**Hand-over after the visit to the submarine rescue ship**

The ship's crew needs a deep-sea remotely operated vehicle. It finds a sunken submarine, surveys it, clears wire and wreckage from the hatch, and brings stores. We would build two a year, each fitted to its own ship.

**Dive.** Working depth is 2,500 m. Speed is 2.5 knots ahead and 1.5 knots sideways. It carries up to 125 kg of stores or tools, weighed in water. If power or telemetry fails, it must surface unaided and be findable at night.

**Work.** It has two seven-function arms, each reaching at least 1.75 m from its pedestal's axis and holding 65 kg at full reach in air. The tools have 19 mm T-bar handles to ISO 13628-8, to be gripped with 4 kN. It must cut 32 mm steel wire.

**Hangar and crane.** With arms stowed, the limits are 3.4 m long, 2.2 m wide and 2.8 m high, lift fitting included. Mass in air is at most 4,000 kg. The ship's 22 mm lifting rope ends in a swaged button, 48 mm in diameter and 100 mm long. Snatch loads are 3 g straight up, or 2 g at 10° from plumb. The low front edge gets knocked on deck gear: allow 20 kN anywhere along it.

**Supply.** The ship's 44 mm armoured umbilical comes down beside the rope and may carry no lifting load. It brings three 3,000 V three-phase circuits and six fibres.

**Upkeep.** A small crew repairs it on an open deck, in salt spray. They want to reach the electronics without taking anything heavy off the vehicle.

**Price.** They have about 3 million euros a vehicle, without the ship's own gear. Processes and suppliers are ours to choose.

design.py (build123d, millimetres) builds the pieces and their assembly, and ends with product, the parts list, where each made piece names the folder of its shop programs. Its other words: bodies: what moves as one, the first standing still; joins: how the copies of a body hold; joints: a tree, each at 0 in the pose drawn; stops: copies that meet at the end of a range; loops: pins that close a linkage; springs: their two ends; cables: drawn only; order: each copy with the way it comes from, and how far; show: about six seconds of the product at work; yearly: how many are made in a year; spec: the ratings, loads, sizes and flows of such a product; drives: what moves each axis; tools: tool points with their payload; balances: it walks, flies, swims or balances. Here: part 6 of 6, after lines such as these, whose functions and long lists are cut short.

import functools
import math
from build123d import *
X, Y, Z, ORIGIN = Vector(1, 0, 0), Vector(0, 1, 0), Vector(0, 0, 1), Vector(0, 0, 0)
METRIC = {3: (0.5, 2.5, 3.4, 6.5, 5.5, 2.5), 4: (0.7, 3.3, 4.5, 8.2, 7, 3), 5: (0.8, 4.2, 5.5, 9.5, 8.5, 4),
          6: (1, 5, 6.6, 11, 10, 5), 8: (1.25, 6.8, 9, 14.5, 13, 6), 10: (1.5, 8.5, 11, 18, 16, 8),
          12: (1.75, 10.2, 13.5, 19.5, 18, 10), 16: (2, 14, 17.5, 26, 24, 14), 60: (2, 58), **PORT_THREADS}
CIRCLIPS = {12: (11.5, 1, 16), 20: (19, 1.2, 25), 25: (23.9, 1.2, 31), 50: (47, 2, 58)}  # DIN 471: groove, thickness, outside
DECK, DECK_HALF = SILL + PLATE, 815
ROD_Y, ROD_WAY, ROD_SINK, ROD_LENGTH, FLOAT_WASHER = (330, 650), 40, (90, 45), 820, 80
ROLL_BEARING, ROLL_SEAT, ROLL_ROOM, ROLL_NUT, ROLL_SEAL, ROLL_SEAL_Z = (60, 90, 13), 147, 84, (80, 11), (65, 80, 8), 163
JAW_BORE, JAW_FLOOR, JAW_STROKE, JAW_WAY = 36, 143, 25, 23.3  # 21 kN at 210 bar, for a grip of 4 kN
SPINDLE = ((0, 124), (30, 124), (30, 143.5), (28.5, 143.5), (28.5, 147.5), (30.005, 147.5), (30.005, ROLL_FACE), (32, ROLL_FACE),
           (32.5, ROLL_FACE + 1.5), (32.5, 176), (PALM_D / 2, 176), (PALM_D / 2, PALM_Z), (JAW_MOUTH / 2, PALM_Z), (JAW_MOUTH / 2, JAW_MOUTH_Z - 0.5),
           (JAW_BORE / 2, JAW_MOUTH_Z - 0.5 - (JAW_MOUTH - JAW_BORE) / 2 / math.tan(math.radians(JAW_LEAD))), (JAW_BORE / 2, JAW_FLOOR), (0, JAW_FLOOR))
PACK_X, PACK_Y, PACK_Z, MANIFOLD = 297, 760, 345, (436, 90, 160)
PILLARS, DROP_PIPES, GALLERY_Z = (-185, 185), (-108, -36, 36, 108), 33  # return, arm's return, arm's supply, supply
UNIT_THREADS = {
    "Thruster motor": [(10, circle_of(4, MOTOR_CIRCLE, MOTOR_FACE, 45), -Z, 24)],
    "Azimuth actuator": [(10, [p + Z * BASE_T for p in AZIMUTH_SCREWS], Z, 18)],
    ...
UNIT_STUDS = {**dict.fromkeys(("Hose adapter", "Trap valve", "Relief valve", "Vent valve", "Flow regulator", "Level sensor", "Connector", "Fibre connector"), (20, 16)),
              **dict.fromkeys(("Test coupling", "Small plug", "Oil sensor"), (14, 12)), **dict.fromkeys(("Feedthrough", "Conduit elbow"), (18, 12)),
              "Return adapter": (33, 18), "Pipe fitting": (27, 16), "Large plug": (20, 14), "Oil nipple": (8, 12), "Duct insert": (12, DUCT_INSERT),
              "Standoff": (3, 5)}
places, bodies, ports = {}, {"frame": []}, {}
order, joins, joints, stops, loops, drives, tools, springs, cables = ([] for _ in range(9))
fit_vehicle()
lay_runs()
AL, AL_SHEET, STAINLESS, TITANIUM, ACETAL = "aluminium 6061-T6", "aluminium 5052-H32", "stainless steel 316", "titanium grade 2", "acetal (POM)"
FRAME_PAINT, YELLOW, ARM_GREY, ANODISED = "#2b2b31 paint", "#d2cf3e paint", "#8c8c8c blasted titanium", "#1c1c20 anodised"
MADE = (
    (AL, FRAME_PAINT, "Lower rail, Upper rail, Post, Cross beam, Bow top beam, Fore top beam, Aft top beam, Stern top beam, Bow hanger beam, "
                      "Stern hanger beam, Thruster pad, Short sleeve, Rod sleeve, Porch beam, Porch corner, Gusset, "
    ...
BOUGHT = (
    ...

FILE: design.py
    ("self-locking toothed ring for a bore of 24", "stainless spring steel 301", {"Seal retainer": ("stainless steel", 0.7)}),
    ("wrapped bronze bush 105 x 110 x 30", "bronze", {"Azimuth bush": ("bronze", 200)}),
    ("wrapped bronze bush 100 x 105 x 30", "bronze", {"Top bush": ("bronze", 190)}),
    ("bronze thrust washer 62 x 90 x 2", "bronze", {"Thrust washer": ("bronze", 57)}),
    ("wrapped bronze bush 50 x 55 x 12", "bronze", {"Elbow bush": ("bronze", 42)}),
    ("wrapped bronze bush 25 x 28 x 25", "bronze", {"Eye bush": ("bronze", 27)}),
    ("wrapped bronze bush 12 x 14 x 20", "bronze", {"Finger bush": ("bronze", 7)}),
    ("flanged bronze bush 30 x 34 x 26, flange 42", "bronze", {"Shoulder bush": ("bronze", 53)}),
    ("headed pin 12 x 54 with circlip groove, 17-4PH hardened", "stainless steel", {"Pivot pin": ("stainless steel", 53)}),
    ("headed pin 12 x 42 with circlip groove, 17-4PH hardened", "stainless steel", {"Link pin": ("stainless steel", 42)}),
    ("diamond locating pin 10 x 32, head 9.95, 17-4PH hardened", "stainless steel", {"Azimuth diamond pin": ("stainless steel", 18)}),
    ("diamond locating pin 10 x 18, head 9.9, 17-4PH hardened", "stainless steel", {"Elbow diamond pin": ("stainless steel", 10)}),
    ("diamond locating pin 10 x 24, head 9.95, 17-4PH hardened", "stainless steel", {"Link diamond pin": ("stainless steel", 12)}),
    ("parallel key DIN6885 A 8 x 7 x 28, A4", STAINLESS, {"Key": ("stainless steel", 12)}),
    ("parallel key DIN6885 A 8 x 7 x 50, A4", STAINLESS, {"Propeller key": ("stainless steel", 21)}),
    ("key-locking threaded insert M8 in M12, 24 long, A4", STAINLESS, {"Duct insert": ("stainless steel", 11)}),
    ("barrel nut M12, 22 x 38, A4", STAINLESS, {"Barrel nut": ("stainless steel", 97)}),
    ("heavy washer DIN 6340 M16, 17 x 45 x 6, A4", STAINLESS, {"Propeller washer": ("stainless steel", 65)}),
    ("shim ring DIN 988 45 x 55 x 0.5", "steel", {"Bearing shim": ("steel", 3)}),
    ("support ring DIN 988 50 x 62 x 3, A4", STAINLESS, {"Lift shim": ("stainless steel", 25)}),
    ("bonded seal M6, 6.7 x 11 x 1, nitrile, 400 bar", STAINLESS, {"Bonded seal": ("stainless steel", 0.4)}),
    ("push-in rubber grommet, bore 5, for a 9 mm hole in 3 mm sheet", "rubber NBR", {"Grommet": ("black rubber", 0.5)}),
    ("bare ring terminal 16 mm2, M8", "copper, tinned", {"Earth lug": ("tin", 4.5)}),
    ("large washer ISO 7093 M6, A4", STAINLESS, {"Lid washer": ("stainless steel", 3)}),
    ("hydraulic vane actuator 1170 N m at 210 bar, 240 degrees, with 0-5 V angle sensor, lock valve and cross-port reliefs", "titanium",
     {"Azimuth actuator": (ARM_GREY, 3200), "Azimuth vane": ("stainless steel", 1700)}),
    ("hydraulic vane actuator 1050 N m at 210 bar, 270 degrees, with 0-5 V angle sensor, lock valve, reliefs, rotary union and oil-flooded slip ring", "titanium",
     {"Elbow actuator": (ARM_GREY, 2300), "Elbow vane": ("stainless steel", 1650)}),
    ("hydraulic vane actuator 440 N m at 210 bar, 180 degrees, with 0-5 V angle sensor, lock valve, reliefs, rotary union and oil-flooded slip ring", "titanium",
     {"Wrist actuator": (ARM_GREY, 1700), "Wrist vane": ("stainless steel", 1000)}),
    ("hydraulic orbital motor 63 cm3, 210 bar, with 0-5 V angle sensor, lock valve and rotary union", "steel",
     {"Roll motor": ("stainless steel", 1600), "Roll motor shaft": ("stainless steel", 750)}),
    ("subsea hydraulic cylinder 45/25 x 204, 28 mm eyes, 210 bar, fed through its rod, with position sensor and lock valve", STAINLESS,
     {"Cylinder barrel": ("dark grey paint", 1900), "Cylinder rod": ("chrome", 1400)}),
    ("proportional valve block, 4 functions, 210 bar, coils 24 V 0.1 A, with the jaw's lock valve and port reliefs (40 bar to open it)", "aluminium",
     {"Wrist valves": ("aluminium", 600)}),
    ("oil-filled subsea induction motor 56 kW, 3000 V, 1750 rpm, wet flange", "steel",
     {"Power motor": ("black paint", 215000), "Power motor shaft": ("steel", 1950)}),
    ("axial piston pump 71 cm3, 250 bar, pressure compensated, set from 20 bar up by a 24 V coil, SAE C", "steel",
     {"Pump": ("dark grey paint", 33000), "Pump shaft": ("steel", 1080)}),
    ("jaw coupling hub, size 48, bore 48 with keyway 14", "steel", {"Coupling": ("steel", 3200)}),
    ("jaw coupling hub, size 48, bore 31.75 with keyway 7.94", "steel", {"Pump hub": ("steel", 2800)}),
    ("jaw coupling spider, size 48, 525 N m", "polyurethane 98 shore a", {"Coupling spider": ("red plastic", 100)}),
    ("rolling diaphragm 222 x 206 with bead, fabric and nitrile", "rubber NBR", {"Diaphragm rim": ("black rubber", 230), "Diaphragm crown": ("black rubber", 150)}),
    ("subsea monoblock valve bank, six proportional 4/3 spools, 250 bar, inlet relief, 12 potted pilot coils 24 V 0.1 A, with its face seals", "steel",
     {"Valve bank": ("light grey paint", 11000)}),
    ("hydraulic filter 10 micron, water-absorbing, 250 bar, 160 l/min", STAINLESS, {"Filter": ("dark grey paint", 12000)}),
    ("open plate oil cooler for seawater, 20 kW at 30 K, 160 l/min, 20 bar", "titanium", {"Oil cooler": ("dark grey paint", 9000)}),
    ("piston accumulator 1 l, 550 bar", "steel", {"Accumulator": ("black paint", 6000)}),
    ("oil compensator 2 l, 0.2 to 0.3 bar, four self-sealing outlets, relief valve, level sensor 24 V RS-485 with two sockets, filled", "acetal",
     {"Compensator": ("black plastic", 4500)}),
    ("oil-filled subsea transformer 5 kVA, 3000 V to 110 V, with fuses", "steel", {"Transformer": ("black paint", 60000)}),
    ("lead trim weight 25 kg, with two steel-sleeved bolt holes", "lead", {"Trim weight": ("dark grey paint", 25000)}),
    ("depth gauge 400 bar, 24 V", "titanium", {"Depth gauge": ("stainless steel", 1400)}),
    ("scanning sonar 250 m, 24 V", "aluminium", {"Sonar": ("black plastic", 3500)}),
    ("oil-filled servo valve pack, 4 functions, 210 bar, with its controller, 24 V, RS-485", "aluminium", {"Arm valve pack": (ANODISED, 24000)}),
    ("hydraulic anvil cable cutter 38 mm, 250 bar, with T-bar", STAINLESS, {"Cable cutter": ("dark grey paint", 21000)}),
    ("zinc anode 6 kg, with two steel-sleeved bolt holes", "zinc", {"Anode": ("zinc", 6200)}),
    ("umbilical termination bottle 3300 V, oil-filled, with tails and a keyed dry-mate socket for 9 cores, earth and 6 fibres", STAINLESS,
     {"Termination": ("dark grey paint", 16000)}),
    ("armoured umbilical 44 mm, 6 x 6 mm2, 3 x 1.5 mm2 and 6 fibres, in spiral wrap, with its potted and sealed flange plug", "steel",
     {"Umbilical": ("#8f8434 plastic", 8000)}),
    ("twin pipe clamp 25.4", "PP", {"Twin pipe clamp": ("light grey plastic", 250)}),
    ("pipe clamp 19", "PP", {"Pipe hanger": ("black plastic", 70)}),
    ("low pipe clamp 19", "PP", {"Post clamp": ("light grey plastic", 25)}),
    ("bonded cable saddle 19 x 10", "PA6", {"Cable clip": ("#23221c plastic", 3)}),
    ("water-absorbing filter element 84 x 104, with 2 bar bypass", "paper", {"Trap element": ("white plastic", 200)}),
    ("in-line check valve DN12, opens at 0.5 bar, 100 bar, on a long nipple M20x1.5 with face seal, with hose end", STAINLESS,
     {"Trap valve": ("#55524e blasted steel", 2000)}),
    ("hose adapter M20x1.5, DN12, with face seal", STAINLESS, {"Hose adapter": ("stainless steel", 150)}),
    ("hose adapter M33x2, DN25, with face seal", STAINLESS, {"Return adapter": ("stainless steel", 330)}),
    ("flange elbow SAE J518 code 61, 2 inch, for DN50 suction hose, with face seal", STAINLESS, {"Suction elbow": ("stainless steel", 1300)}),
    ("cutting ring pipe clamp fitting M27x2, 25.4, with face seal", STAINLESS, {"Pipe fitting": ("stainless steel", 320)}),
    ("cutting ring pipe clamp union 25.4 to hose, 400 bar", STAINLESS, {"Pipe union": ("stainless steel", 560)}),
    ("cutting ring pipe clamp union 19.05 to hose, long, 400 bar", STAINLESS, {"Small union": ("stainless steel", 430)}),
    ("in-line check valve 0.5 bar, 160 l/min, with cutting ring pipe clamp end 25.4", STAINLESS, {"Check valve": ("stainless steel", 1000)}),
    ("hose nipple M8, DN4, with face seal", STAINLESS, {"Oil nipple": ("stainless steel", 27)}),
    ("test coupling M14x1.5 with cap and face seal", STAINLESS, {"Test coupling": ("stainless steel", 110)}),
    ("screw plug M14x1.5 with face seal, 400 bar", STAINLESS, {"Small plug": ("stainless steel", 24)}),
    ("screw plug M20x1.5 with face seal, 400 bar", STAINLESS, {"Large plug": ("stainless steel", 50)}),
    ("relief valve M20x1.5, opens at 1 bar", STAINLESS, {"Relief valve": ("stainless steel", 160)}),
    ("subsea relief valve and vacuum test port M20x1.5, vents at 0.7 bar, holds 600 bar outside", STAINLESS, {"Vent valve": ("stainless steel", 150)}),
    ("subsea pressure and temperature sensor M14x1.5, 400 bar, 0-5 V, with plug", STAINLESS, {"Oil sensor": ("stainless steel", 110)}),
    ("subsea ultrasonic distance sensor M20x1.5, 300 mm, 0-5 V, with plug", STAINLESS, {"Level sensor": ("stainless steel", 140)}),
    ("conductive leak probe 5 V, flat", "acetal", {"Leak probe": ("white plastic", 5)}),
    ("conductive leak probe 5 V, 49 mm stem", "acetal", {"Pod probe": ("white plastic", 8)}),
    ("flow regulator M20x1.5, 4 l/min, 250 bar", STAINLESS, {"Flow regulator": ("stainless steel", 200)}),
    ("subsea bulkhead connector M20x1.5, 21 pins, 300 V 10 A, keyed, with O-ring and plug", STAINLESS, {"Connector": ("stainless steel", 150)}),
    ("subsea optical bulkhead connector M20x1.5, 2 fibres, keyed, with O-ring and plug", STAINLESS, {"Fibre connector": ("stainless steel", 150)}),
    ("potted swivelling elbow feedthrough M18x1.5 for tubes, with face seal", STAINLESS, {"Feedthrough": ("stainless steel", 70)}),
    ("open banjo elbow M18x1.5 for oil-filled conduit, with face seal", STAINLESS, {"Conduit elbow": ("stainless steel", 90)}),
    ("hexagon standoff M3 x 10, male and female", STAINLESS, {"Standoff": ("stainless steel", 2)}),
    ("power supply 110 V to 24 V 750 W, fused, with fan", "aluminium", {"Power supply": ("aluminium", 700)}),
    ("PC/104 computer with fibre multiplexer, eight RS-485 ports and alarm inputs, 24 V 30 W", "aluminium", {"Telemetry computer": ("black paint", 600)}),
    ("solid-state switch and dimmer module, RS-485, fused outputs 12 x 24 V 5 A and 110 V 6 A", "aluminium", {"Switch module": ("aluminium", 350)}),
    ("fibre-optic gyrocompass, 24 V 8 W", "aluminium", {"Gyrocompass": ("blue paint", 700)}),
    ("terminal strip, 36 ways, 300 V 20 A", "PA6", {"Terminal strip": ("grey plastic", 220)}),
    ("subsea rotary actuator 24 V 20 N m, with strain wave gear, encoder and brake", "aluminium",
     {"Rotator": (ANODISED, 2200), "Rotator output": ("stainless steel", 600)}),
    ("subsea zoom camera 24 V 10 W", "titanium", {"Camera": ("dark grey paint", 3000)}),
    ("subsea LED lamp 24 V 60 W", "aluminium", {"Lamp": ("#1e2a1c paint", 600)}),
    ("xenon recovery flasher with its own battery", "aluminium", {"Strobe": ("light grey paint", 220)}),
    ("subsea HMI floodlight 110 V 400 W, on its pedestal", "aluminium", {"Floodlight": (ANODISED, 4500), "Floodlight hood": ("aluminium", 2500)}),
    ("acoustic beacon with backup battery", "aluminium", {"Beacon": ("aluminium", 3200), "Beacon head": ("black plastic", 250)}),
    ("radio recovery beacon with its own battery, in a glass fibre whip", "glass fibre", {"Mast": ("white plastic", 300)}))


def list_pieces():
    pieces = {name: {"folder": name.lower().replace(" ", "_"), "material": material, "finish": finish}
              for material, finish, names in MADE for name in names.split(", ")}
    pieces["Black duct"] = {**pieces["Duct"], "finish": "black plastic"}
    pieces["Pod cradle"] = {**pieces["Cradle"], "finish": "grey plastic"}
    for sold, material, parts in BOUGHT:
        for name, (finish, grams) in parts.items():
            pieces[name] = {"bought": sold, "material": material, "finish": finish, "grams": grams}

    def thread(name, male, m, start, way, length):
        pieces[name].setdefault("threads", []).append({"male": male, "d": m, "pitch": METRIC[m][0], "from": start, "to": start + way * length})

    for name, rows in UNIT_THREADS.items():
        for m, mouths, way, depth in rows:
            for mouth in mouths:
                thread(name, False, m, mouth, way, depth)
    for name, (m, length) in UNIT_STUDS.items():
        thread(name, True, m, ORIGIN, -Z, length)
    thread("Pillar", True, 12, Z * (PACK_Z - DECK + 3.5), Z, 14.5)
    thread("Wrist spindle", True, ROLL_BEARING[0], Z * SPINDLE[1][1], Z, SPINDLE[2][1] - SPINDLE[1][1])
    for x in PILLARS:
        thread("Manifold", False, 12, Vector(x, MANIFOLD[1] / 2, 0), Z, 22)
    standards = {"Screw": "ISO4762", "Lock nut": "ISO7040", "Dowel": "ISO2338", "O-ring": "ORING"}
    for name in places:
        kind, _, size = name.rpartition(" ")
        if kind == "O-ring":
            pieces[name] = {"bought": f"ORING {size}", "material": "rubber NBR"}
        elif kind in standards:
            pieces[name] = {"bought": f"{standards[kind]} {size}", "material": STAINLESS, "finish": "stainless steel"}
        elif kind == "Circlip":
            pieces[name] = {"bought": f"stainless shaft circlip DIN 471 {size} x {CIRCLIPS[int(size)][1]}", "material": "stainless spring steel 301",
                            "finish": "stainless steel"}
    pieces["Set screw"] = {"bought": "ISO4026 M6x10", "material": STAINLESS, "finish": "stainless steel"}
    pieces["Foot washer"] = {"bought": "ISO7089 M12", "material": STAINLESS, "finish": "stainless steel"}
    pieces["Float rod"] = {"bought": f"ROD M16x{ROD_LENGTH}", "material": STAINLESS, "finish": "stainless steel"}
    return pieces


def flow(bar, inlet, outlet, bore):
    start, end = (at - way * 3 for _, at, way in (ports[inlet], ports[outlet]))
    return {"of": "oil", "bar": bar, "in": start, "out": end, "bore": bore}


def running(turns):
    return {joint["name"]: 360 * turns for joint in joints if joint["name"].endswith(("propeller", "pump"))}


def posed(side, *values):
    return {f"{side} {axis}": v for axis, v in zip(("azimuth", "shoulder", "elbow", "wrist pitch", "wrist yaw", "wrist roll", "jaw"), values)}


product = {
    "name": "Deep-sea rescue ROV",
    "yearly": 2,
    "pieces": list_pieces(),
    "bodies": bodies,
    "joins": joins,
    "joints": joints,
    "stops": stops,
    "loops": loops,
    "drives": drives,  # the arms' brakes are lock valves, which trap the oil in each actuator
    "tools": tools,
    "springs": springs,
    # 3000 V, three phases, in three circuits, each with its own contactor, breaker and insulation monitor at the surface:
    #   umbilical > termination > port motor (13 A), starboard motor (13 A), transformer (1 A). The instruments run with the pumps off.
    #   The umbilical's armour is the earth, and each of the three tails has an earth core. Straps of 16 mm2, each on a stud of its own,
    #   bond the termination, both motors, the transformer, both pods and both reservoirs to the frame and its anodes.
    # 110 V, 10 A a pod, fused: transformer > pod > supply (6 A), and switch module > box > floodlight (4 A).
    # 24 V, 25 A a pod: supply > computer and gyro, valve board, switch module. The module switches, dims and fuses each lamp (2.5 A),
    #   rotator (2 A), camera, sonar or depth gauge, beacon and pump coil (1 A), by the power trunk (16 pins) and the box; and the arm (3 A).
    # Data: fibre > computer > RS-485 to the valve board, the switch module, and the arm's valve pack and forearm board (4 pins with its 24 V);
    #   by the signal trunk (14 pins) and the box to rotators, camera, sonar or depth gauge, beacon and the box's leak probe.
    # A pod's board drives its bank's twelve coils of 0.1 A (16 pins), and reads the oil's pressure, heat and level, and the pod's leak probe.
    #   A forearm's board drives the wrist valves, and reads three angles and its leak probe. Strobes and the mast's beacon have their own batteries.
    # Oil, 2 x 124 l/min: reservoir > pump > filter > valve bank > thruster motors and arms > cooler > filter > reservoir. Each pump is set 20 bar
    #   over its highest load, 210 bar at most. The cases of pumps and thruster motors drain to the reservoirs. One pump runs two thrusters
    #   at full speed, or three at nine tenths of it. Each arm's oil and wires pass its elbow and wrist shafts by rotary unions and slip rings.
    # Compensation, 0.2 to 0.3 bar over the sea, which is under the 0.39 to 0.64 bar in the cases, so each shaft seal is loaded from inside.
    #   For each arm: compensator > valve pack > conduit > forearm > conduit > roll motor > wrist bearing.
    #   Each pod feeds the level sensors of four compensators (24 V, 0.1 A), reads them on one RS-485 bus, and alarms at a quarter full.
    # The stop button is at the surface, and opens all three contactors; without telemetry all valves centre.
    "cables": cables,
    "order": order,
    "balances": True,
    "spec": {"grams": 3500000,
             "flows": [flow(210, "pressure pipe aft", "pressure pipe fore", 19), flow(3, "trap inlet 1", "trap outlet", 5)]},
    "show": [
        {"move": {**running(2), **posed("port", 0, -15, 85, 20, 0, 0, -JAW_STROKE), **posed("starboard", 0, -10, 70, 30, 0, 0, -JAW_STROKE),
                  "upper tilt": 20}, "seconds": 1.5},
        {"move": {**running(4), **posed("port", 14, -45, 115, -15, 20, 90, -JAW_STROKE), **posed("starboard", 25, -25, 140, -40, -30, -180, -JAW_STROKE),
                  "upper pan": 25, "lower pan": 20, "lower tilt": -15}, "seconds": 1.5},
        {"move": {**running(5), "port jaw": 0, "starboard jaw": 0}, "seconds": 0.8},
        {"move": {**running(7), **posed("port", -20, -15, 100, 35, -20, 270, 0), **posed("starboard", -10, -15, 80, 20, 20, 0, 0),
                  "upper pan": -20}, "seconds": 1.5},
        {"move": {**running(9), **posed("port", 0, 0, 0, 0, 0, 360, 0), **posed("starboard", 0, 0, 0, 0, 0, 0, 0),
                  "upper pan": 0, "upper tilt": 0, "lower pan": 0, "lower tilt": 0}, "seconds": 1.5}],
}
